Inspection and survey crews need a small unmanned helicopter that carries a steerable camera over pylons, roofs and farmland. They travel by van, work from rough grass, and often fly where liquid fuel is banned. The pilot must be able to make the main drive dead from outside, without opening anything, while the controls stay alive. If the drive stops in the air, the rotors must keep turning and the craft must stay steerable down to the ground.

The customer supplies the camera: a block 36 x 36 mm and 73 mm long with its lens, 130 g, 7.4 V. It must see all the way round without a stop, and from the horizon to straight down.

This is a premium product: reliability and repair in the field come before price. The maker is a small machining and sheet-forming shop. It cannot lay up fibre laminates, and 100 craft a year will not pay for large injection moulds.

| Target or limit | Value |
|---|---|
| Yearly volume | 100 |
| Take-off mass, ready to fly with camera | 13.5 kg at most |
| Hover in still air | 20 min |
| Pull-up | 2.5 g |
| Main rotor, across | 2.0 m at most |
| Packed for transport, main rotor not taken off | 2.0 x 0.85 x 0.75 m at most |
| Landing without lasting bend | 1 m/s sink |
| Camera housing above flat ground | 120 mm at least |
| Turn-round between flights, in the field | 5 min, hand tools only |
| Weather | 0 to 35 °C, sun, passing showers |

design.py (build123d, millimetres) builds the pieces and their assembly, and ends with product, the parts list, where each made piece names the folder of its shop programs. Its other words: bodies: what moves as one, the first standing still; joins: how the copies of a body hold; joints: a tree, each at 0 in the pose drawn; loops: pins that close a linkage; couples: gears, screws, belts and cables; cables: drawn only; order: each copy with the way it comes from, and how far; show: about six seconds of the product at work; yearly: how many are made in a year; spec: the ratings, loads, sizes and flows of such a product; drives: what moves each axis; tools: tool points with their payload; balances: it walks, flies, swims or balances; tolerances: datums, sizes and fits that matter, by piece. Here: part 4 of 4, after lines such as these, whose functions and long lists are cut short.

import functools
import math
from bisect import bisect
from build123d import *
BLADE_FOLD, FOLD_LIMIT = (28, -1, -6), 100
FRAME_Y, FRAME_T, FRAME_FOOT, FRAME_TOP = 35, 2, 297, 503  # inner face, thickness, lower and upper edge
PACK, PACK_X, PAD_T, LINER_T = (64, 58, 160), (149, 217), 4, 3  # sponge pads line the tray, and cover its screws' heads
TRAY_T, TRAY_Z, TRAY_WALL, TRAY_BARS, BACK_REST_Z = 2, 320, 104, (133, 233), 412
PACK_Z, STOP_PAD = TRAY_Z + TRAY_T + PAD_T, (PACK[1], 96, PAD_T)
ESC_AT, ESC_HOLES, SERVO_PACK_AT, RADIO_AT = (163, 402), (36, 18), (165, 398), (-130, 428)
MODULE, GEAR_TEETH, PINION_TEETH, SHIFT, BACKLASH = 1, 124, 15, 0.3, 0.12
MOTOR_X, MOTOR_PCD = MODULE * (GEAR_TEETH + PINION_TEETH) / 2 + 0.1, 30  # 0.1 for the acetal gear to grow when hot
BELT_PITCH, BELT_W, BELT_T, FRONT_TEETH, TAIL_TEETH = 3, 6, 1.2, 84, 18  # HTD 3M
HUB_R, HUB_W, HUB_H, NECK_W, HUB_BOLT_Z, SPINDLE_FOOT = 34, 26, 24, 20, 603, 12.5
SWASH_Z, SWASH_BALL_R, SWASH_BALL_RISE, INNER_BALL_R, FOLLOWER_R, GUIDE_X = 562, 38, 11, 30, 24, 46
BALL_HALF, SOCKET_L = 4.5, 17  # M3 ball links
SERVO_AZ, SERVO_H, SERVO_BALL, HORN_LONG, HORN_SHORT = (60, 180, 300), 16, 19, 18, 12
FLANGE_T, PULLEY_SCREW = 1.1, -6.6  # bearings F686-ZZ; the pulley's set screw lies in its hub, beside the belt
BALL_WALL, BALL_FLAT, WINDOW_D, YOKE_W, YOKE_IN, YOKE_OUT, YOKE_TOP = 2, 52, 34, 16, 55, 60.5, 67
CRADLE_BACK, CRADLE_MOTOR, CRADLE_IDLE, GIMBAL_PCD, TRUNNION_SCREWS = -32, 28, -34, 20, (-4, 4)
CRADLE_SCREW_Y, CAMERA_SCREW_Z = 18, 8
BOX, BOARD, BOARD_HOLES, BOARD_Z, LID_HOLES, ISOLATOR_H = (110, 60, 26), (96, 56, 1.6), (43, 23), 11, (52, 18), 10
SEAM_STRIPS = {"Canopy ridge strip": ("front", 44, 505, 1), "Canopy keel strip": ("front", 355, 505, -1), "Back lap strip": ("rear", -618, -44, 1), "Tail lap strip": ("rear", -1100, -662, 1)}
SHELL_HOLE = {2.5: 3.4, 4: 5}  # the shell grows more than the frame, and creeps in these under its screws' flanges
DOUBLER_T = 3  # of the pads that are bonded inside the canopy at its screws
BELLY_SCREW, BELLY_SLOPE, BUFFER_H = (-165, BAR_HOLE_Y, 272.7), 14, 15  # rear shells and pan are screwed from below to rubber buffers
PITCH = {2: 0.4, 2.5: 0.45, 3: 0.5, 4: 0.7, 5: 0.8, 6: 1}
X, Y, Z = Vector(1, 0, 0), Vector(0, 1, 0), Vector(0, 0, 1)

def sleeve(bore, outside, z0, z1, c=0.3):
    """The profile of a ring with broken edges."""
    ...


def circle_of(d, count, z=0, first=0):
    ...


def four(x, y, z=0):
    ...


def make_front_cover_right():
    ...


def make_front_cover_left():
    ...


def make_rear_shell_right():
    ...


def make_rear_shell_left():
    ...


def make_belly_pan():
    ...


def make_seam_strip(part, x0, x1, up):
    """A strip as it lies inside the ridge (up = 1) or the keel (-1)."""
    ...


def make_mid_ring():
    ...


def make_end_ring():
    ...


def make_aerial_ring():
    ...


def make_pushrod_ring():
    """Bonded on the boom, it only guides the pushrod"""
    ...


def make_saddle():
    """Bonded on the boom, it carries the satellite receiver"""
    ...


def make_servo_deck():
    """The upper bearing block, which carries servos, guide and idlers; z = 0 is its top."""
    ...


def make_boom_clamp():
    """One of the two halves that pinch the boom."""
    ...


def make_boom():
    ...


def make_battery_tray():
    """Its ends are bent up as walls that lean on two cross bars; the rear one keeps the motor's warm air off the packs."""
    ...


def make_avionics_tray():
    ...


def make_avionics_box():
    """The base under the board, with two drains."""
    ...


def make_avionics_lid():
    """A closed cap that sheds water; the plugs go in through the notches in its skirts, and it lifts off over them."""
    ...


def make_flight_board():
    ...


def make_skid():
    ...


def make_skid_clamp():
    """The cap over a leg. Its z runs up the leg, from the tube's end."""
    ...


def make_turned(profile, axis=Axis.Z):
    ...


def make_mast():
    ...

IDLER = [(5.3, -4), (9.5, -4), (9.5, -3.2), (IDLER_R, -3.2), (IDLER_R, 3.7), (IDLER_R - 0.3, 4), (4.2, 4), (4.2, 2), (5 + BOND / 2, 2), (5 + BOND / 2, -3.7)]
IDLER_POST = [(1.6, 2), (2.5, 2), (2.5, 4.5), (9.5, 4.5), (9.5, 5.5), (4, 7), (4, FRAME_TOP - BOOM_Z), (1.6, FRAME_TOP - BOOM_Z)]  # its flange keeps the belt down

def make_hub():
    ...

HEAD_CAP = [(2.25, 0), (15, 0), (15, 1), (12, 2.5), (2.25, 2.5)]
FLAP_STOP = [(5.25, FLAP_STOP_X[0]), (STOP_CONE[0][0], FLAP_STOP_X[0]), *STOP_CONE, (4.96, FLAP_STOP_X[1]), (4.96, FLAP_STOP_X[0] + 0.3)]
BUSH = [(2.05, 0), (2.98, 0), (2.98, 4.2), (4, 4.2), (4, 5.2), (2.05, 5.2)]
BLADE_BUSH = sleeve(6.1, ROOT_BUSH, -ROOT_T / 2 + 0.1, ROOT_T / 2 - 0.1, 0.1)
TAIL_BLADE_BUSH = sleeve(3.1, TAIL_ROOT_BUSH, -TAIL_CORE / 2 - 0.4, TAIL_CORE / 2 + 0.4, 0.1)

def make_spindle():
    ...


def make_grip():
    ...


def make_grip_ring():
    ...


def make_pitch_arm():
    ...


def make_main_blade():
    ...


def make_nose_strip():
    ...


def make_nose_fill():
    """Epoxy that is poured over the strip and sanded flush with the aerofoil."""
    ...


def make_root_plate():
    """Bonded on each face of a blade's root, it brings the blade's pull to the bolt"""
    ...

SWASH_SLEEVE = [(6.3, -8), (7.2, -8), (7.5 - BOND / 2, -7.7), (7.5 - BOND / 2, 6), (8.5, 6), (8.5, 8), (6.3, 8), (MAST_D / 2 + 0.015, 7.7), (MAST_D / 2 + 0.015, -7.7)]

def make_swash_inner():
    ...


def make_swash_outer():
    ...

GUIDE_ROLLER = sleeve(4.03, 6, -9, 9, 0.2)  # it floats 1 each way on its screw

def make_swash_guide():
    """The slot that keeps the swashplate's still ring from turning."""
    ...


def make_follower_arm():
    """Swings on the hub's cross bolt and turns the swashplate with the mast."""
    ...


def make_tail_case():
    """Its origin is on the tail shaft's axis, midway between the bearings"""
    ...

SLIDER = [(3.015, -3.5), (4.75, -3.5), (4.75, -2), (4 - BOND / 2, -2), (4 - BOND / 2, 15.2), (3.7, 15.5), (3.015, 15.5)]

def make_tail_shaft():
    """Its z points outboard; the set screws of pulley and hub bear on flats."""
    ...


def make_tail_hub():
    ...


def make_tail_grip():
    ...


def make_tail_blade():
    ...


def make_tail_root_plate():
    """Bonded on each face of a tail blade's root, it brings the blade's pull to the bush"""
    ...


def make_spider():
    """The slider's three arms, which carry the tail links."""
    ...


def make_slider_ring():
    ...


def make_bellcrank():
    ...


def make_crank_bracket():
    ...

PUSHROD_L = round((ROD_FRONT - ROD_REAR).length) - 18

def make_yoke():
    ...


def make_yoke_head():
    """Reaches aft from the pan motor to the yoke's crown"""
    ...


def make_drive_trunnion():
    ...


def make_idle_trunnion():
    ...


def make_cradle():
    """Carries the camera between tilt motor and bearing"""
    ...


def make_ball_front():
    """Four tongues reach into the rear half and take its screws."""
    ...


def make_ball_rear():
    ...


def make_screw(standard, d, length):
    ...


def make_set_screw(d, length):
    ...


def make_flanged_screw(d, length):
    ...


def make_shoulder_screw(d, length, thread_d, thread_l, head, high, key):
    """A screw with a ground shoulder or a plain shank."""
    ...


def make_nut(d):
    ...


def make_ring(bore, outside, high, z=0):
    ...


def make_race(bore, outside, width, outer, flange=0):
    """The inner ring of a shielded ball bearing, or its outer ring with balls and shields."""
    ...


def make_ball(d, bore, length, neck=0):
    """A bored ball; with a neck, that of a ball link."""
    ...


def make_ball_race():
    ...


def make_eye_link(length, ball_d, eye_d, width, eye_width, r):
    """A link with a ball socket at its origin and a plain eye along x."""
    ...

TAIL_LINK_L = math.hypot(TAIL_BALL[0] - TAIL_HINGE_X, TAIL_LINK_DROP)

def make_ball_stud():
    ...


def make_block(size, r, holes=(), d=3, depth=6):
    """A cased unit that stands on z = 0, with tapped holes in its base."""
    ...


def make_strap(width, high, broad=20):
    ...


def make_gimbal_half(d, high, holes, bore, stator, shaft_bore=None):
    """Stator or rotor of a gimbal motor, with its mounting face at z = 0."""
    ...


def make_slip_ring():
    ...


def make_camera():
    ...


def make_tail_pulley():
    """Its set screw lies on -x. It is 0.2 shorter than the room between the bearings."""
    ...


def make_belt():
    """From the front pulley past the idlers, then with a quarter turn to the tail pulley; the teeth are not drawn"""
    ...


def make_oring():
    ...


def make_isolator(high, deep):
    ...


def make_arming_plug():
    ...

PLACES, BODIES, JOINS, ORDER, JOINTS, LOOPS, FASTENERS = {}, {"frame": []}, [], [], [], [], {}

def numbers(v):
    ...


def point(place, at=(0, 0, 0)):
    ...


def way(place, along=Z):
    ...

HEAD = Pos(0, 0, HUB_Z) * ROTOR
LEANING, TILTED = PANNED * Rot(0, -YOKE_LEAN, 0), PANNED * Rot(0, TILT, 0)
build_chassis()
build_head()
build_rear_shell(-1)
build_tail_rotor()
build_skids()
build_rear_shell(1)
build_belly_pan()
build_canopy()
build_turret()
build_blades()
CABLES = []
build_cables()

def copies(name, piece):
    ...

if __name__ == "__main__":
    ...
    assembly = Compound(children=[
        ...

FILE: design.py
        *copies("Pan motor rotor", make_gimbal_half(40, 9, circle_of(GIMBAL_PCD, 2), 12.5, False, 5.05)),  # Pan motor rotor
        *copies("Pan motor stator", make_gimbal_half(40, 9.5, circle_of(32, 4, 0, 45), 12.5, True)),  # Pan motor stator
        *copies("Cap screw M2.5x25", make_screw("ISO4762", 2.5, 25)),  # Cap screw M2.5x25
        *copies("Slip ring rotor", make_ring(0, 5, 19.9, -24)),  # Slip ring rotor
        *copies("Slip ring", make_slip_ring()),  # Slip ring
        *copies("Gel isolator", make_isolator(ISOLATOR_H, 5)),  # Gel isolator
        *copies("Button screw M2.5x8", make_screw("ISO7380", 2.5, 8)),  # Button screw M2.5x8
        *copies("Boom", make_boom()),  # Boom
        *copies("Mid ring", make_mid_ring()),  # Mid ring
        *copies("Pushrod ring", make_pushrod_ring()),  # Pushrod ring
        *copies("Aerial ring", make_aerial_ring()),  # Aerial ring
        *copies("End ring", make_end_ring()),  # End ring
        *copies("Saddle", make_saddle()),  # Saddle
        *copies("Insert M4", make_ring(4, 5, 5, -5)),  # Insert M4
        *copies("Rubber washer", make_ring(3, 7, 1.5, -0.3)),  # Rubber washer
        *copies("Aerial", make_turned(sleeve(0, 8, 0, 70, 1))),  # Aerial
        *copies("Pushrod sleeve", make_ring(3.1, 5, 275)),  # Pushrod sleeve
        *copies("Boom clamp", make_boom_clamp()),  # Boom clamp
        *copies("Cap screw M3x25", make_screw("ISO4762", 3, 25)),  # Cap screw M3x25
        *copies("Satellite receiver", make_block((32, 28, 12), 4)),  # Satellite receiver
        *copies("Tail case", make_tail_case()),  # Tail case
        *copies("Bearing F686 outer", make_race(6, 13, 5, True, 1)),  # Bearing F686 outer
        *copies("Bearing F686 inner", make_race(6, 13, 5, False)),  # Bearing F686 inner
        *copies("Tail pulley", make_tail_pulley()),  # Tail pulley
        *copies("Tail shaft", make_tail_shaft()),  # Tail shaft
        *copies("Set screw M3x4", make_set_screw(3, 4)),  # Set screw M3x4
        *copies("Slider ring", make_slider_ring()),  # Slider ring
        *copies("Bearing MR148 outer", make_race(8, 14, 4, True)),  # Bearing MR148 outer
        *copies("Bearing MR148 inner", make_race(8, 14, 4, False)),  # Bearing MR148 inner
        *copies("Ball stud", make_ball_stud()),  # Ball stud
        *copies("Slider", make_turned(SLIDER)),  # Slider
        *copies("Spider", make_spider()),  # Spider
        *copies("Bellcrank", make_bellcrank()),  # Bellcrank
        *copies("Crank bracket", make_crank_bracket()),  # Crank bracket
        *copies("Pivot bush", make_turned(BUSH)),  # Pivot bush
        *copies("Button screw M3x25", make_screw("ISO7380", 3, 25)),  # Button screw M3x25
        *copies("Button screw M3x14", make_screw("ISO7380", 3, 14)),  # Button screw M3x14
        *copies("Button screw M3x16", make_screw("ISO7380", 3, 16)),  # Button screw M3x16
        *copies("Battery tray", make_battery_tray()),  # Battery tray
        *copies("Battery pad", make_block((*PACK[:2], PAD_T), 4)),  # Battery pad
        *copies("Stop pad", make_block(STOP_PAD, 1)),  # Stop pad
        *copies("Avionics box", make_avionics_box()),  # Avionics box
        *copies("Flight control board", make_flight_board()),  # Flight control board
        *copies("Avionics lid", make_avionics_lid()),  # Avionics lid
        *copies("Isolator", make_isolator(ISOLATOR_H, 5)),  # Isolator
        *copies("Avionics tray", make_avionics_tray()),  # Avionics tray
        *copies("Cap screw M3x8", make_screw("ISO4762", 3, 8)),  # Cap screw M3x8
        *copies("Telemetry modem", make_block((58, 30, 13), 2)),  # Telemetry modem
        *copies("Servo battery", make_block((105, 34, 22), 3)),  # Servo battery
        *copies("Servo battery strap", make_strap(34, 22 + FRAME_T)),  # Servo battery strap
        *copies("Rubber buffer", make_isolator(BUFFER_H, 6)),  # Rubber buffer
        *copies("Flight battery", make_block(PACK, 4)),  # Flight battery
        *copies("Battery strap", make_strap(PACK[1], PACK[2] + TRAY_T + PAD_T)),  # Battery strap
        *copies("Servo deck", make_servo_deck()),  # Servo deck
        *copies("Servo rod", make_ring(0, 3, 20, -20)),  # Servo rod
        *copies("Swash guide", make_swash_guide()),  # Swash guide
        *copies("Idler post", make_turned(IDLER_POST)),  # Idler post
        *copies("Idler", make_turned(IDLER)),  # Idler
        *copies("Bearing 623 outer", make_race(3, 10, 4, True)),  # Bearing 623 outer
        *copies("Bearing 623 inner", make_race(3, 10, 4, False)),  # Bearing 623 inner
        *copies("Cap screw M3x35", make_screw("ISO4762", 3, 35)),  # Cap screw M3x35
        *copies("Tail belt", make_belt()),  # Tail belt
        *copies("Mast", make_mast()),  # Mast
        *copies("Cap screw M4x30", make_screw("ISO4762", 4, 30)),  # Cap screw M4x30
        *copies("Lock nut M4", make_nut(4)),  # Lock nut M4
        *copies("Swash outer ring", make_swash_outer()),  # Swash outer ring
        *copies("Bearing 6806 outer", make_race(30, 42, 7, True)),  # Bearing 6806 outer
        *copies("Bearing 6806 inner", make_race(30, 42, 7, False)),  # Bearing 6806 inner
        *copies("Swash inner ring", make_swash_inner()),  # Swash inner ring
        *copies("Swash bearing race", make_ball_race()),  # Swash bearing race
        *copies("Swash bearing ball", make_ball(22, 15, 12)),  # Swash bearing ball
        *copies("Swash sleeve", make_turned(SWASH_SLEEVE)),  # Swash sleeve
        *copies("Pitch rod", make_ring(0, 3, 40, -40)),  # Pitch rod
        *copies("Guide roller", make_turned(GUIDE_ROLLER)),  # Guide roller
        *copies("Guide screw", make_shoulder_screw(4, 20, 3, 5.5, 7, 2.5, 2.5)),  # Guide screw
        *copies("Hub", make_hub()),  # Hub
        *copies("Spindle", make_spindle()),  # Spindle
        *copies("Damper", make_oring()),  # Damper
        *copies("Flap bush", make_ring(8.03, 10.03, 12, -6)),  # Flap bush
        *copies("Flap pin", make_shoulder_screw(8, 25, 6, 11, 13, 5.5, 4)),  # Flap pin
        *copies("Washer M6", make_ring(6.4, 12, 1.6)),  # Washer M6
        *copies("Flap stop", make_turned(FLAP_STOP, Axis.X)),  # Flap stop
        *copies("Lock nut M6", make_nut(6)),  # Lock nut M6
        *copies("Blade grip", make_grip()),  # Blade grip
        *copies("Bearing 688 outer", make_race(8, 16, 5, True)),  # Bearing 688 outer
        *copies("Bearing 688 inner", make_race(8, 16, 5, False)),  # Bearing 688 inner
        *copies("Grip ring", make_grip_ring()),  # Grip ring
        *copies("Pitch arm", make_pitch_arm()),  # Pitch arm
        *copies("Grip shim", make_ring(13, 15.9, 0.5)),  # Grip shim
        *copies("Thrust bearing F8 seat", make_ring(8.2, 15.95, 1.5)),  # Thrust bearing F8 seat
        *copies("Thrust bearing F8 race", make_ring(8, 15.7, 3.5, 1.5)),  # Thrust bearing F8 race
        *copies("Spindle washer", make_ring(5.3, 15, 2)),  # Spindle washer
        *copies("Cap screw M5x12", make_screw("ISO4762", 5, 12)),  # Cap screw M5x12
        *copies("Head cap", make_turned(HEAD_CAP)),  # Head cap
        *copies("Button screw M4x12", make_screw("ISO7380", 4, 12)),  # Button screw M4x12
        *copies("Follower arm", make_follower_arm()),  # Follower arm
        *copies("Follower link", make_eye_link(HUB_BOLT_Z - SWASH_Z - SWASH_BALL_RISE, 8, 3.05, 4, 6, 4)),  # Follower link
        *copies("Follower ball", make_ball(8, 3.05, 2 * BALL_HALF, 4.4)),  # Follower ball
        *copies("Follower pin", make_turned(sleeve(0, 3, 0, 12))),  # Follower pin
        *copies("Cap screw M4x40", make_screw("ISO4762", 4, 40)),  # Cap screw M4x40
        *copies("Rear shell right", make_rear_shell_right()),  # Rear shell right
        *copies("Flanged screw M4x6", make_flanged_screw(4, 6)),  # Flanged screw M4x6
        *copies("Flanged screw M4x8", make_flanged_screw(4, 8)),  # Flanged screw M4x8
        *copies("Flanged screw M2.5x8", make_flanged_screw(2.5, 8)),  # Flanged screw M2.5x8
        *copies("Rear shell left", make_rear_shell_left()),  # Rear shell left
        *copies("Back lap strip", make_seam_strip(*SEAM_STRIPS["Back lap strip"])),  # Back lap strip
        *copies("Tail lap strip", make_seam_strip(*SEAM_STRIPS["Tail lap strip"])),  # Tail lap strip
        *copies("Button screw M3x12", make_screw("ISO7380", 3, 12)),  # Button screw M3x12
        *copies("Tail hub", make_tail_hub()),  # Tail hub
        *copies("Tail grip", make_tail_grip()),  # Tail grip
        *copies("Bearing MR105 outer", make_race(5, 10, 4, True)),  # Bearing MR105 outer
        *copies("Bearing MR105 inner", make_race(5, 10, 4, False)),  # Bearing MR105 inner
        *copies("Tail shim", make_ring(8, 9.9, 1)),  # Tail shim
        *copies("Thrust bearing F5 seat", make_ring(5.2, 9.95, 1.2)),  # Thrust bearing F5 seat
        *copies("Thrust bearing F5 race", make_ring(5, 9.8, 2.8, 1.2)),  # Thrust bearing F5 race
        *copies("Tail spacer", make_ring(5.05, 6.6, 0.8)),  # Tail spacer
        *copies("Tail seat washer", make_ring(4.1, 7.5, 1)),  # Tail seat washer
        *copies("Tail spindle screw", make_shoulder_screw(5, 14, 4, 6.5, 8, 2.5, 2.5)),  # Tail spindle screw
        *copies("Set screw M4x6", make_set_screw(4, 6)),  # Set screw M4x6
        *copies("Washer M3 large", make_ring(3.2, 9, 0.8)),  # Washer M3 large
        *copies("Tail link", make_eye_link(TAIL_LINK_L, 5.5, 3.05, 2.6, 2.6, 2.8)),  # Tail link
        *copies("Tail link ball", make_ball(5.5, 2.05, 6, 2.8)),  # Tail link ball
        *copies("Tail link bush", make_turned([(1.03, -2.5), (2, -2.5), (2, -1.35), (1.5, -1.35), (1.5, 1.35), (2, 1.35), (2, 2.5), (1.03, 2.5)])),  # Tail link bush
        *copies("Cap screw M2x10", make_screw("ISO4762", 2, 10)),  # Cap screw M2x10
        *copies("Cap screw M2x8", make_screw("ISO4762", 2, 8)),  # Cap screw M2x8
        *copies("Tail blade", make_tail_blade()),  # Tail blade
        *copies("Tail root plate", make_tail_root_plate()),  # Tail root plate
        *copies("Tail blade bush", make_turned(TAIL_BLADE_BUSH)),  # Tail blade bush
        *copies("Tail blade bolt", make_shoulder_screw(3, 12.5, 3, 5.5, 5.5, 2, 2)),  # Tail blade bolt
        *copies("Lock nut M3", make_nut(3)),  # Lock nut M3
        *copies("Skid", make_skid()),  # Skid
        *copies("Skid clamp", make_skid_clamp()),  # Skid clamp
        *copies("Cap screw M4x16", make_screw("ISO4762", 4, 16)),  # Cap screw M4x16
        *copies("Belly pan", make_belly_pan()),  # Belly pan
        *copies("Front cover right", make_front_cover_right()),  # Front cover right
        *copies("Front cover left", make_front_cover_left()),  # Front cover left
        *copies("Canopy ridge strip", make_seam_strip(*SEAM_STRIPS["Canopy ridge strip"])),  # Canopy ridge strip
        *copies("Doubler M4", make_ring(SHELL_HOLE[4], 11, DOUBLER_T)),  # Doubler M4
        *copies("Doubler M2.5", make_ring(SHELL_HOLE[2.5], 8, DOUBLER_T)),  # Doubler M2.5
        *copies("Flanged screw M4x10", make_flanged_screw(4, 10)),  # Flanged screw M4x10
        *copies("Flanged screw M2.5x10", make_flanged_screw(2.5, 10)),  # Flanged screw M2.5x10
        *copies("Canopy keel strip", make_seam_strip(*SEAM_STRIPS["Canopy keel strip"])),  # Canopy keel strip
        *copies("Arming plug", make_arming_plug()),  # Arming plug
        *copies("Yoke head", make_yoke_head()),  # Yoke head
        *copies("Cable sleeve", make_ring(4, 5.9, 10)),  # Cable sleeve
        *copies("Yoke", make_yoke()),  # Yoke
        *copies("Cap screw M2.5x20", make_screw("ISO4762", 2.5, 20)),  # Cap screw M2.5x20
        *copies("Cap screw M2.5x10", make_screw("ISO4762", 2.5, 10)),  # Cap screw M2.5x10
        *copies("Camera cradle", make_cradle()),  # Camera cradle
        *copies("Bearing 686 outer", make_race(6, 13, 5, True)),  # Bearing 686 outer
        *copies("Bearing 686 inner", make_race(6, 13, 5, False)),  # Bearing 686 inner
        *copies("Cable bush", make_turned([(2, -2.8), (2.95, -2.8), (2.95, 0), (4, 0), (4, 1), (2, 1)])),  # Cable bush
        *copies("Tilt motor rotor", make_gimbal_half(35, 8, circle_of(GIMBAL_PCD, 2), 5, False)),  # Tilt motor rotor
        *copies("Tilt motor stator", make_gimbal_half(35, 7, circle_of(GIMBAL_PCD, 2, 0, 90), 5, True)),  # Tilt motor stator
        *copies("Cap screw M2.5x6", make_screw("ISO4762", 2.5, 6)),  # Cap screw M2.5x6
        *copies("Drive trunnion", make_drive_trunnion()),  # Drive trunnion
        *copies("Idle trunnion", make_idle_trunnion()),  # Idle trunnion
        *copies("Camera", make_camera()),  # Camera
        *copies("Ball rear shell", make_ball_rear()),  # Ball rear shell
        *copies("Ball front shell", make_ball_front()),  # Ball front shell
        *copies("Ball screw", make_turned([(0, -6.5), (0.2, -6.5), (1.1, -4.7), (1.1, 0), (2.1, 0), (2.1, 1), (1.4, 1.8), (0, 1.8)])),  # Ball screw
        *copies("Window", make_ring(0, WINDOW_D, 2)),  # Window
        *copies("Button screw M2.5x10", make_screw("ISO7380", 2.5, 10)),  # Button screw M2.5x10
        *copies("Main blade", make_main_blade()),  # Main blade
        *copies("Nose strip", make_nose_strip()),  # Nose strip
        *copies("Nose fill", make_nose_fill()),  # Nose fill
        *copies("Root plate", make_root_plate()),  # Root plate
        *copies("Blade bush", make_turned(BLADE_BUSH)),  # Blade bush
        *copies("Blade bolt", make_shoulder_screw(6, 22, 6, 10, 10, 4, 4)),  # Blade bolt
    ])

ALU, ALU_HARD, ALU_SHEET = "aluminium 6061-T6", "aluminium 7075-T6", "aluminium 5052-H32"
GREY, PALE, WHITE, BLACK, BRIGHT = "#a9aaa5 paint", "#c9c8c3 paint", "#eeeeec paint", "#1b1b1d anodised aluminium", "aluminium"


def made(folder, material, finish, **more):
    return {"folder": folder, "material": material, "finish": finish, **more}


def thread(d, start, end, male=False):
    return {"male": male, "d": d, "pitch": PITCH[d], "from": numbers(start), "to": numbers(end)}


def tapped(places, d, depth):
    return [thread(d, p, Vector(p) + Z * depth) for p in places]


def shank_thread(d, start, end):
    return [thread(d, (0, 0, -start), (0, 0, -end), True)]


def servos(a, b, c):
    return {"servo 1": a, "servo 2": b, "servo 3": c}


ISOLATOR_THREADS = [thread(3, (0, 0, 0), (0, 0, 5)), thread(3, (0, 0, ISOLATOR_H), (0, 0, ISOLATOR_H + 5), True)]

product = {
    "name": "Unmanned helicopter",
    "yearly": 100,
    "pieces": {
        "Side frame": made("side_frame", ALU, BLACK),
        "Standoff 63": made("standoff_63", ALU, BRIGHT),
        "Standoff 51": made("standoff_51", ALU, BRIGHT),
        "Standoff 52": made("standoff_52", ALU, BRIGHT),
        "Standoff 33": made("standoff_33", ALU, BRIGHT),
        "Standoff 46": made("standoff_46", ALU, BRIGHT),
        "Standoff 42": made("standoff_42", ALU, BRIGHT),
        "Motor block": made("motor_block", ALU, BRIGHT),
        "Pinion bridge": made("pinion_bridge", ALU, BRIGHT),
        "Bay liner": made("bay_liner", "ABS", "black plastic"),
        "Pinion": made("pinion", "alloy steel 42CrMo4", "blackened steel"),
        "Mast spacer": made("mast_spacer", "brass C360", "brass"),
        "Gear hub": made("gear_hub", ALU_HARD, BRIGHT),
        "Main gear": made("main_gear", "acetal (POM)", "white plastic"),
        "Front pulley": made("front_pulley", ALU, BRIGHT),
        "Clutch sleeve": made("clutch_sleeve", "case-hardening steel 16MnCr5", "steel"),
        "Cross bar": made("cross_bar", ALU, BRIGHT),
        "Rear crossmember": made("rear_crossmember", ALU, BLACK),
        "Front crossmember": made("front_crossmember", ALU, BLACK),
        "Servo mount": made("servo_mount", ALU, BRIGHT),
        "Pushrod": made("pushrod", "stainless steel 304", "black paint", threads=[thread(3, (0, 0, s * PUSHROD_L / 2), (0, 0, s * (PUSHROD_L / 2 - 12)), True) for s in (-1, 1)]),
        "Turret plate": made("turret_plate", ALU, BRIGHT),
        "Boom": made("boom", ALU, BLACK),
        "Mid ring": made("mid_ring", "ABS", "black plastic"),
        "Pushrod ring": made("pushrod_ring", "ABS", "black plastic"),
        "Aerial ring": made("aerial_ring", "ABS", "black plastic"),
        "End ring": made("end_ring", "ABS", "black plastic"),
        "Saddle": made("saddle", "ABS", "black plastic"),
        "Boom clamp": made("boom_clamp", ALU, BRIGHT),
        "Tail case": made("tail_case", ALU, BLACK),
        "Tail shaft": made("tail_shaft", "hardened shaft steel", "steel"),
        "Slider ring": made("slider_ring", ALU_HARD, BLACK),
        "Slider": made("slider", "brass C360", "brass"),
        "Spider": made("spider", ALU_HARD, BLACK),
        "Bellcrank": made("bellcrank", ALU_HARD, BLACK),
        "Crank bracket": made("crank_bracket", ALU, BLACK),
        "Pivot bush": made("pivot_bush", "brass C360", "brass"),
        "Battery tray": made("battery_tray", ALU_SHEET, BLACK),
        "Avionics box": made("avionics_box", ALU, BRIGHT),
        "Flight control board": made("flight_control_board", "FR4", "green plastic"),
        "Avionics lid": made("avionics_lid", ALU, BRIGHT),
        "Avionics tray": made("avionics_tray", ALU, BLACK),
        "Servo deck": made("servo_deck", ALU, BRIGHT),
        "Swash guide": made("swash_guide", "acetal (POM)", "black plastic"),
        "Idler post": made("idler_post", ALU, BRIGHT),
        "Idler": made("idler", ALU, BRIGHT),
        "Mast": made("mast", "hardened shaft steel", "steel"),
        "Swash outer ring": made("swash_outer_ring", ALU_HARD, BLACK),
        "Swash inner ring": made("swash_inner_ring", ALU_HARD, "#7a1c1c anodised aluminium"),
        "Guide roller": made("guide_roller", "brass C360", "brass"),
        "Swash sleeve": made("swash_sleeve", "phosphor bronze", "bronze"),
        "Hub": made("hub", ALU_HARD, BLACK),
        "Spindle": made("spindle", "alloy steel 42CrMo4", "blackened steel"),
        "Flap stop": made("flap_stop", "acetal (POM)", "black plastic"),
        "Blade grip": made("blade_grip", ALU_HARD, BLACK),
        "Grip ring": made("grip_ring", "stainless steel 303", "stainless steel"),
        "Pitch arm": made("pitch_arm", ALU_HARD, BLACK),
        "Head cap": made("head_cap", ALU, BRIGHT),
        "Follower arm": made("follower_arm", ALU_HARD, BLACK),
        "Rear shell right": made("rear_shell_right", "ABS", GREY),
        "Rear shell left": made("rear_shell_left", "ABS", GREY),
        "Tail hub": made("tail_hub", ALU_HARD, BLACK),
        "Tail grip": made("tail_grip", ALU_HARD, BLACK),
        "Tail blade": made("tail_blade", "maple", WHITE),
        "Tail root plate": made("tail_root_plate", ALU, WHITE),
        "Tail blade bush": made("tail_blade_bush", "brass C360", "brass"),
        "Skid": made("skid", "alloy steel 42CrMo4", "nickel"),
        "Skid clamp": made("skid_clamp", ALU, BLACK),
        "Belly pan": made("belly_pan", "ABS", GREY),
        "Front cover right": made("front_cover_right", "ABS", GREY),
        "Front cover left": made("front_cover_left", "ABS", GREY),
        "Yoke head": made("yoke_head", ALU, PALE),
        "Yoke": made("yoke", ALU, PALE),
        "Camera cradle": made("camera_cradle", ALU, BRIGHT),
        "Drive trunnion": made("drive_trunnion", ALU, BRIGHT),
        "Idle trunnion": made("idle_trunnion", ALU, BRIGHT),
        "Ball rear shell": made("ball_rear_shell", "resin", PALE),
        "Ball front shell": made("ball_front_shell", "resin", PALE),
        "Main blade": made("main_blade", "spruce", WHITE),
        "Nose strip": made("nose_strip", "brass C360", "brass"),
        "Root plate": made("root_plate", ALU, WHITE),
        "Blade bush": made("blade_bush", "brass C360", "brass"),
        "Long edge strip": {"bought": "self-adhesive edge strip for 2 mm plate, 100 long", "finish": "black rubber", "grams": 1.2, "material": "rubber EPDM"},
        "Edge strip": {"bought": "self-adhesive edge strip for 2 mm plate, 34 long", "finish": "black rubber", "grams": 0.4, "material": "rubber EPDM"},
        "Cable clip": {"bought": "self-adhesive cable clip 20x14", "finish": "black plastic", "grams": 1.2, "material": "PA6"},
        "Receiver": {"bought": "rainproof radio control receiver 2.4 GHz 5 V", "finish": "black plastic", "grams": 16},
        "Speed controller": {"bought": "rainproof brushless speed controller 60 V 120 A with governor, telemetry and 8 V 5 A BEC", "finish": BLACK, "grams": 190, "threads": tapped(four(*ESC_HOLES), 3, 7)},
        "Arming socket": {"bought": "anti-spark arming socket 100 A", "finish": "#d8b020 plastic", "grams": 18},
        "Master switch": {"bought": "rainproof electronic slide switch harness 8.4 V 40 A with charge lead", "finish": "black plastic", "grams": 20},
        "Master switch slide": {"bought": "rainproof electronic slide switch harness 8.4 V 40 A with charge lead", "finish": "#c0281e plastic", "grams": 1},
        "Dowel": {"bought": "ISO2338 3x8"},
        "Bearing 6001 outer": {"bought": "BEARING 6001"},
        "Bearing 6001 inner": {"bought": "BEARING 6001"},

        "Motor stator": {"bought": "rainproof brushless outrunner motor 4525 with built-in fan, 44.4 V 3500 W 370 rpm/V", "finish": BLACK, "grams": 340, "threads": tapped(circle_of(MOTOR_PCD, 4), 4, -8)},
        "Motor rotor": {"bought": "rainproof brushless outrunner motor 4525 with built-in fan, 44.4 V 3500 W 370 rpm/V", "finish": "#b02020 anodised aluminium", "grams": 220},
        "Set screw M4x4": {"bought": "ISO4026 M4x4"},
        "Roller clutch": {"bought": "roller clutch HFL1626 16x22x26", "finish": "steel", "grams": 24},
        "Servo output": {"bought": "rainproof digital servo 40x20 with potentiometer, 7.4 V, 2.5 N m", "finish": "steel", "grams": 2.4, "threads": [thread(3, (0, 0, 13), (0, 0, 7))]},
        "Servo case": {"bought": "rainproof digital servo 40x20 with potentiometer, 7.4 V, 2.5 N m", "finish": BLACK, "grams": 68},
        "Servo horn": {"bought": "servo horn 25-tooth spline", "finish": "#b02020 anodised aluminium", "grams": 2.5, "threads": tapped([(HORN_SHORT, 0, 10), (HORN_LONG, 0, 10)], 3, 4.5)},
        "Link socket": {"bought": "ball link M3", "finish": "black plastic", "grams": 1, "material": "PA6-GF30", "threads": [thread(3, (7.5, 0, 0), (SOCKET_L, 0, 0))]},
        "Link ball": {"bought": "ball link M3", "finish": "steel", "grams": 1.5},
        "Pan motor rotor": {"bought": "brushless gimbal motor 3506 with encoder and driver, hollow shaft, 7.4 V", "finish": BLACK, "grams": 30, "threads": tapped(circle_of(GIMBAL_PCD, 2), 2.5, 5)},
        "Pan motor stator": {"bought": "brushless gimbal motor 3506 with encoder and driver, hollow shaft, 7.4 V", "finish": BLACK, "grams": 45, "threads": tapped(circle_of(32, 4, 0, 45), 2.5, 5)},
        "Slip ring rotor": {"bought": "capsule slip ring 12 ways 2 A", "finish": "black plastic", "grams": 2},
        "Slip ring": {"bought": "capsule slip ring 12 ways 2 A", "finish": "black plastic", "grams": 8},
        "Insert M4": {"bought": "INSERT M4x5"},
        "Rubber washer": {"bought": "rubber washer 3x7x1.5", "finish": "black rubber", "grams": 0.1, "material": "rubber EPDM"},
        "Aerial": {"bought": "helical aerial 900 MHz", "finish": "black plastic", "grams": 7},
        "Pushrod sleeve": {"bought": "carbon tube 5x3.1, 275 long", "finish": "black plastic", "grams": 5},
        "Satellite receiver": {"bought": "rainproof GNSS receiver with compass 5 V", "finish": "black plastic", "grams": 22},
        "Bearing F686 outer": {"bought": "ball bearing F686-ZZ 6x13x5", "finish": "steel", "grams": 2.1},
        "Bearing F686 inner": {"bought": "ball bearing F686-ZZ 6x13x5", "finish": "steel", "grams": 0.9},
        "Tail pulley": {"bought": "toothed pulley HTD 3M, 18 teeth, bore 6", "finish": "aluminium", "grams": 6, "threads": [thread(3, (-6.5, 0, PULLEY_SCREW), (-3, 0, PULLEY_SCREW))]},
        "Set screw M3x4": {"bought": "ISO4026 M3x4"},
        "Bearing MR148 outer": {"bought": "ball bearing MR148-ZZ 8x14x4", "finish": "steel", "grams": 1.4},
        "Bearing MR148 inner": {"bought": "ball bearing MR148-ZZ 8x14x4", "finish": "steel", "grams": 0.6},
        "Ball stud": {"bought": "ball stud 5 mm M2.5", "finish": "steel", "grams": 0.8, "threads": [thread(2.5, (0, 0, 4), (0, 0, 7.5), True)]},
        "Battery pad": {"bought": "self-adhesive non-slip sponge rubber pad 64x58x4", "finish": "black rubber", "grams": 3.3, "material": "rubber EPDM"},
        "Stop pad": {"bought": "self-adhesive sponge rubber pad 96x58x4", "finish": "black rubber", "grams": 5, "material": "rubber EPDM"},
        "Isolator": {"bought": "vibration isolator M3 10x10, male and female", "finish": "black rubber", "grams": 3, "threads": ISOLATOR_THREADS},
        "Gel isolator": {"bought": "silicone gel vibration isolator M3 10x10, male and female, 1 N/mm", "finish": "#9fb8c8 rubber", "grams": 2.5, "threads": ISOLATOR_THREADS},
        "Telemetry modem": {"bought": "rainproof telemetry and video modem 900 MHz 5 V 1 W", "finish": "black plastic", "grams": 35},
        "Servo battery": {"bought": "lithium polymer receiver pack 7.4 V 4 Ah 40 A with protection board, thermistor and keyed plug", "finish": "#2a3550 plastic", "grams": 170},
        "Servo battery strap": {"bought": "hook-and-loop strap 20 mm, short", "finish": "black fabric", "grams": 3, "material": "fabric"},
        "Rubber buffer": {"bought": "rubber buffer M3 10x15, male and female", "finish": "black rubber", "grams": 3.5, "material": "rubber NR", "threads": [thread(3, (0, 0, 0), (0, 0, 6)), thread(3, (0, 0, BUFFER_H), (0, 0, BUFFER_H + 5), True)]},
        "Flight battery": {"bought": "lithium polymer battery 22.2 V 10 Ah with protection board, thermistor and keyed plug", "finish": "#2a3550 plastic", "grams": 1300},
        "Battery strap": {"bought": "hook-and-loop strap 20 mm", "finish": "black fabric", "grams": 10, "material": "fabric"},
        "Servo rod": {"bought": "ROD M3x20"},
        "Bearing 623 outer": {"bought": "BEARING 623"},
        "Bearing 623 inner": {"bought": "BEARING 623"},
        "Tail belt": {"bought": "toothed belt HTD 3M, 3 mm pitch, 6 wide, 2310 long", "finish": "black rubber", "grams": 32, "material": "rubber CR"},
        "Lock nut M4": {"bought": "ISO10511 M4"},
        "Bearing 6806 outer": {"bought": "ball bearing 6806-ZZ 30x42x7", "finish": "steel", "grams": 16.8},
        "Bearing 6806 inner": {"bought": "ball bearing 6806-ZZ 30x42x7", "finish": "steel", "grams": 7.2},
        "Swash bearing race": {"bought": "spherical plain bearing GE15C 15x26x12", "finish": "steel", "grams": 12},
        "Swash bearing ball": {"bought": "spherical plain bearing GE15C 15x26x12", "finish": "steel", "grams": 13},
        "Pitch rod": {"bought": "ROD M3x40"},
        "Guide screw": {"bought": "shoulder screw 4x20 M3 12.9, thread lock", "finish": "blackened steel", "grams": 2.8, "threads": shank_thread(3, 20, 25.5)},
        "Damper": {"bought": "ORING 11x4"},
        "Flap bush": {"bought": "PTFE-lined wrapped bush ISO 3547 8x10x12", "finish": "bronze", "grams": 2.4},
        "Flap pin": {"bought": "ground shoulder screw ISO 7379 8x25 M6 12.9", "finish": "blackened steel", "grams": 17, "threads": shank_thread(6, 25, 36)},
        "Washer M6": {"bought": "ISO7089 M6"},
        "Lock nut M6": {"bought": "ISO7040 M6"},
        "Blade bolt": {"bought": "rotor blade bolt M6x32 12.9, low head, plain shank 22", "finish": "blackened steel", "grams": 8.5, "threads": shank_thread(6, 22, 32)},
        "Tail blade bolt": {"bought": "rotor blade bolt M3x18 12.9, low head, plain shank 12.5", "finish": "blackened steel", "grams": 1.2, "threads": shank_thread(3, 12.5, 18)},
        "Doubler M4": {"bought": "ABS spacer washer 5x11x3", "finish": "black plastic", "grams": 0.2, "material": "ABS"},
        "Doubler M2.5": {"bought": "ABS spacer washer 3.4x8x3", "finish": "black plastic", "grams": 0.1, "material": "ABS"},
        "Nose fill": {"bought": "epoxy resin filler", "finish": WHITE, "grams": 10, "material": "epoxy resin"},
        **{name: {"bought": f"ABS strip 14x0.8, {x1 - x0} long", "finish": GREY, "grams": round((x1 - x0) * 0.012, 1), "material": "ABS"} for name, (_, x0, x1, _) in SEAM_STRIPS.items()},
        "Bearing 688 outer": {"bought": "BEARING 688"},
        "Bearing 688 inner": {"bought": "BEARING 688"},
        "Grip shim": {"bought": "shim washer 13x16x0.5", "finish": "steel", "grams": 0.3},
        "Thrust bearing F8 seat": {"bought": "thrust ball bearing F8-16M 8x16x5", "finish": "steel", "grams": 1.5},
        "Thrust bearing F8 race": {"bought": "thrust ball bearing F8-16M 8x16x5", "finish": "steel", "grams": 2.5},
        "Spindle washer": {"bought": "heavy washer DIN 7349 5.3x15x2", "finish": "steel", "grams": 2.4},
        "Follower link": {"bought": "swashplate driver link 30 mm with ball", "finish": "black plastic", "grams": 2, "material": "PA6-GF30"},
        "Follower ball": {"bought": "swashplate driver link 30 mm with ball", "finish": "steel", "grams": 1.5},
        "Follower pin": {"bought": "ISO2338 3x12"},
        "Bearing MR105 outer": {"bought": "ball bearing MR105-ZZ 5x10x4", "finish": "steel", "grams": 0.8},
        "Bearing MR105 inner": {"bought": "ball bearing MR105-ZZ 5x10x4", "finish": "steel", "grams": 0.4},
        "Tail shim": {"bought": "shim washer 8x10x1", "finish": "steel", "grams": 0.2},
        "Thrust bearing F5 seat": {"bought": "thrust ball bearing F5-10M 5x10x4", "finish": "steel", "grams": 0.4},
        "Thrust bearing F5 race": {"bought": "thrust ball bearing F5-10M 5x10x4", "finish": "steel", "grams": 0.8},
        "Tail spacer": {"bought": "shim washer 5x6.6x0.8", "finish": "steel", "grams": 0.1},
        "Tail seat washer": {"bought": "hardened washer 4.1x7.5x1", "finish": "steel", "grams": 0.2},
        "Tail spindle screw": {"bought": "shoulder screw 5x14 M4 12.9, thread lock", "finish": "blackened steel", "grams": 3.5, "threads": shank_thread(4, 14, 20.5)},
        "Set screw M4x6": {"bought": "ISO4026 M4x6"},
        "Washer M3 large": {"bought": "washer ISO 7093 3.2x9", "finish": "steel", "grams": 0.3},
        "Tail link": {"bought": "tail pitch link with ball and bush", "finish": "black plastic", "grams": 0.5, "material": "PA6-GF30"},
        "Tail link ball": {"bought": "tail pitch link with ball and bush", "finish": "steel", "grams": 0.5},
        "Tail link bush": {"bought": "tail pitch link with ball and bush", "finish": "brass", "grams": 0.2},
        "Lock nut M3": {"bought": "ISO10511 M3"},
        "Arming plug": {"bought": "arming plug with fuse 100 A 58 V (motor stop)", "finish": "#c0281e plastic", "grams": 14},
        "Bearing 686 outer": {"bought": "BEARING 686"},
        "Bearing 686 inner": {"bought": "BEARING 686"},
        "Cable sleeve": {"bought": "rubber cable bush 4x6x10, plain", "finish": "black rubber", "grams": 0.2, "material": "rubber EPDM"},
        "Cable bush": {"bought": "rubber cable bush 4x6", "finish": "black rubber", "grams": 0.1, "material": "rubber EPDM"},
        "Tilt motor rotor": {"bought": "brushless gimbal motor 2804 with encoder and driver, hollow shaft, 7.4 V", "finish": BLACK, "grams": 20, "threads": tapped(circle_of(GIMBAL_PCD, 2), 2.5, 5)},
        "Tilt motor stator": {"bought": "brushless gimbal motor 2804 with encoder and driver, hollow shaft, 7.4 V", "finish": BLACK, "grams": 28, "threads": tapped(circle_of(GIMBAL_PCD, 2, 0, 90), 2.5, 5)},
        "Camera": {"bought": "zoom camera block 10x, 7.4 V 3 W", "finish": "black plastic", "grams": 130, "threads": tapped([(-CAMERA_SCREW_Z, 0, 0), (CAMERA_SCREW_Z, 0, 0)], 2.5, 6)},
        "Ball screw": {"bought": "TAPPING 2.2x6.5"},
        "Window": {"bought": "window glass 34 x 2", "finish": "clear", "grams": 4.5, "material": "glass"},
        # The shell's screws are only nipped up, and a nylon patch locks them: liquid thread lock would craze the ABS
        **{f"Flanged screw M{d}x{length}": {"bought": f"flanged button screw M{d}x{length} with nylon patch", "finish": "blackened steel", "grams": grams, "threads": shank_thread(d, 0, length)}
           for d, length, grams in ((2.5, 8, 0.4), (2.5, 10, 0.5), (4, 6, 1.2), (4, 8, 1.4), (4, 10, 1.6))},
        # Every other screw that clamps metal to metal is set with medium thread lock
        **{name: {"bought": f"{standard} M{d}x{length}", "finish": "blackened steel"} for name, (standard, d, length) in FASTENERS.items()},
    },
    # Frames and bearing blocks are a marked set: their dowel holes are reamed together, with a test bar through both bearing seats
    "tolerances": {"together": [["Side frame", "Servo deck"], ["Side frame", "Motor block"]]},
    "bodies": BODIES,
    "joins": JOINS,
    "joints": JOINTS,
    "loops": LOOPS,
    "couples": [
        {"follows": "motor", "drive": "mast", "ratio": -GEAR_TEETH / PINION_TEETH, "between": ["Pinion-1", "Main gear-1"]},
        # The idlers run on the belt's back, so they turn as under a crossed belt
        *[{"follows": f"idler {k}", "drive": "mast", "between": [f"Idler-{k}", "Front pulley-1"], "belt": "Tail belt-1", "crossed": True} for k in (1, 2)],
        {"follows": "tail rotor", "drive": "mast", "ratio": FRONT_TEETH / TAIL_TEETH, "between": ["Tail pulley-1", "Front pulley-1"], "belt": "Tail belt-1"},
    ],
    "drives": [
        {"joint": "mast", "by": ["Motor stator-1", "Motor rotor-1"], "rated": 10, "peak": 18, "speed": 9300},
        *[{"joint": name, "by": [f"Servo case-{k}", f"Servo output-{k}"], "rated": 0.8, "peak": 2.5, "speed": 750} for k, name in enumerate(("tail servo", "servo 1", "servo 2", "servo 3"), 1)],
        {"joint": "pan", "by": ["Pan motor stator-1", "Pan motor rotor-1"], "rated": 0.08, "peak": 0.16, "speed": 120},
        {"joint": "tilt", "by": ["Tilt motor stator-1", "Tilt motor rotor-1"], "rated": 0.04, "peak": 0.08, "speed": 120},
    ],
    "tools": [{"on": "Camera-1", "at": point(TILTED, (45, 0, 0)), "payload_kg": 0}],
    "balances": True,
    # Rails:
    # 44.4 V, 26 A in the hover, 75 A peak: two flight batteries in series > arming plug with its 100 A fuse, which is pulled to cut the motor off > speed controller > three phases > motor
    # 7.4 V, 3 A in flight, 26 A with all four servos stalled: servo battery > 2.5 mm2 leads > 40 A master switch > board, where each branch has its own fuse:
    #   7 A for each servo (6 A stalled, on 8.5 A latching sockets and 0.5 mm2 leads); 1 A for the pan motor (0.5 A); 2 A for the slip ring, and through it tilt motor and camera (1.5 A together);
    #   these two on latching 2 A sockets of a series of their own, with one pin-out;
    #   2 A for the regulators. At 26 A the rail keeps 6.1 V; a short on any branch blows that fuse alone
    # 5 V, 1 A, and 3.3 V: a step-down regulator that holds 5 V down to 5.2 V in, with its own storage, fed through one diode from the 7.4 V rail and through another from the speed controller's 8 V BEC.
    #   It supplies receiver, modem and satellite receiver, and the board's own controller, gyro and barometer
    # Signals: a pulse line to each servo and to the speed controller; serial lines to receiver, modem, satellite receiver and turret, and from the speed controller (pack voltage, current, rpm); I2C to the compass
    # Coax: video from the slip ring to the modem, and from the modem to the aerial
    # Each pack has a keyed plug, and cable ties hold the leads on frame and boom; neither is drawn
    "cables": CABLES,
    "order": ORDER,
    "show": [
        {"move": {f"fold {k}": -fold for k, fold in enumerate(BLADE_FOLD, 1)}, "seconds": 0.7},
        {"move": {"mast": 360, **servos(16, 16, 16), "tail servo": 10, "tilt": -45}, "seconds": 2, "steady": True},
        {"move": {"mast": 720, **servos(0, 26, 0), "tail servo": -10, "pan": 90, "tilt": 20}, "seconds": 1.6, "steady": True},
        {"move": {"mast": 1080, **servos(20, 0, -10), "tail servo": 0, "pan": -90, "tilt": -20}, "seconds": 1.7, "steady": True},
    ],
    # Watts and hours are those of a hover at 1100 rpm; the governor goes up to 1550 rpm
    "spec": {"grams": 11500, "volts": 44.4, "watts": 1150, "run_hours": 0.33, "use": "outdoor", "rpm": 1550,
             # Lift in a 2.5 g pull-up, and a blade's pull at 1550 rpm
             "loads": [{"on": "Hub-1", "newtons": 280, "way": [0, 0, 1]}, {"on": "Main blade-2", "newtons": 3100, "way": way(HEAD * Rot(0, 0, 120 + BLADE_FOLD[1]), X)}]},
}
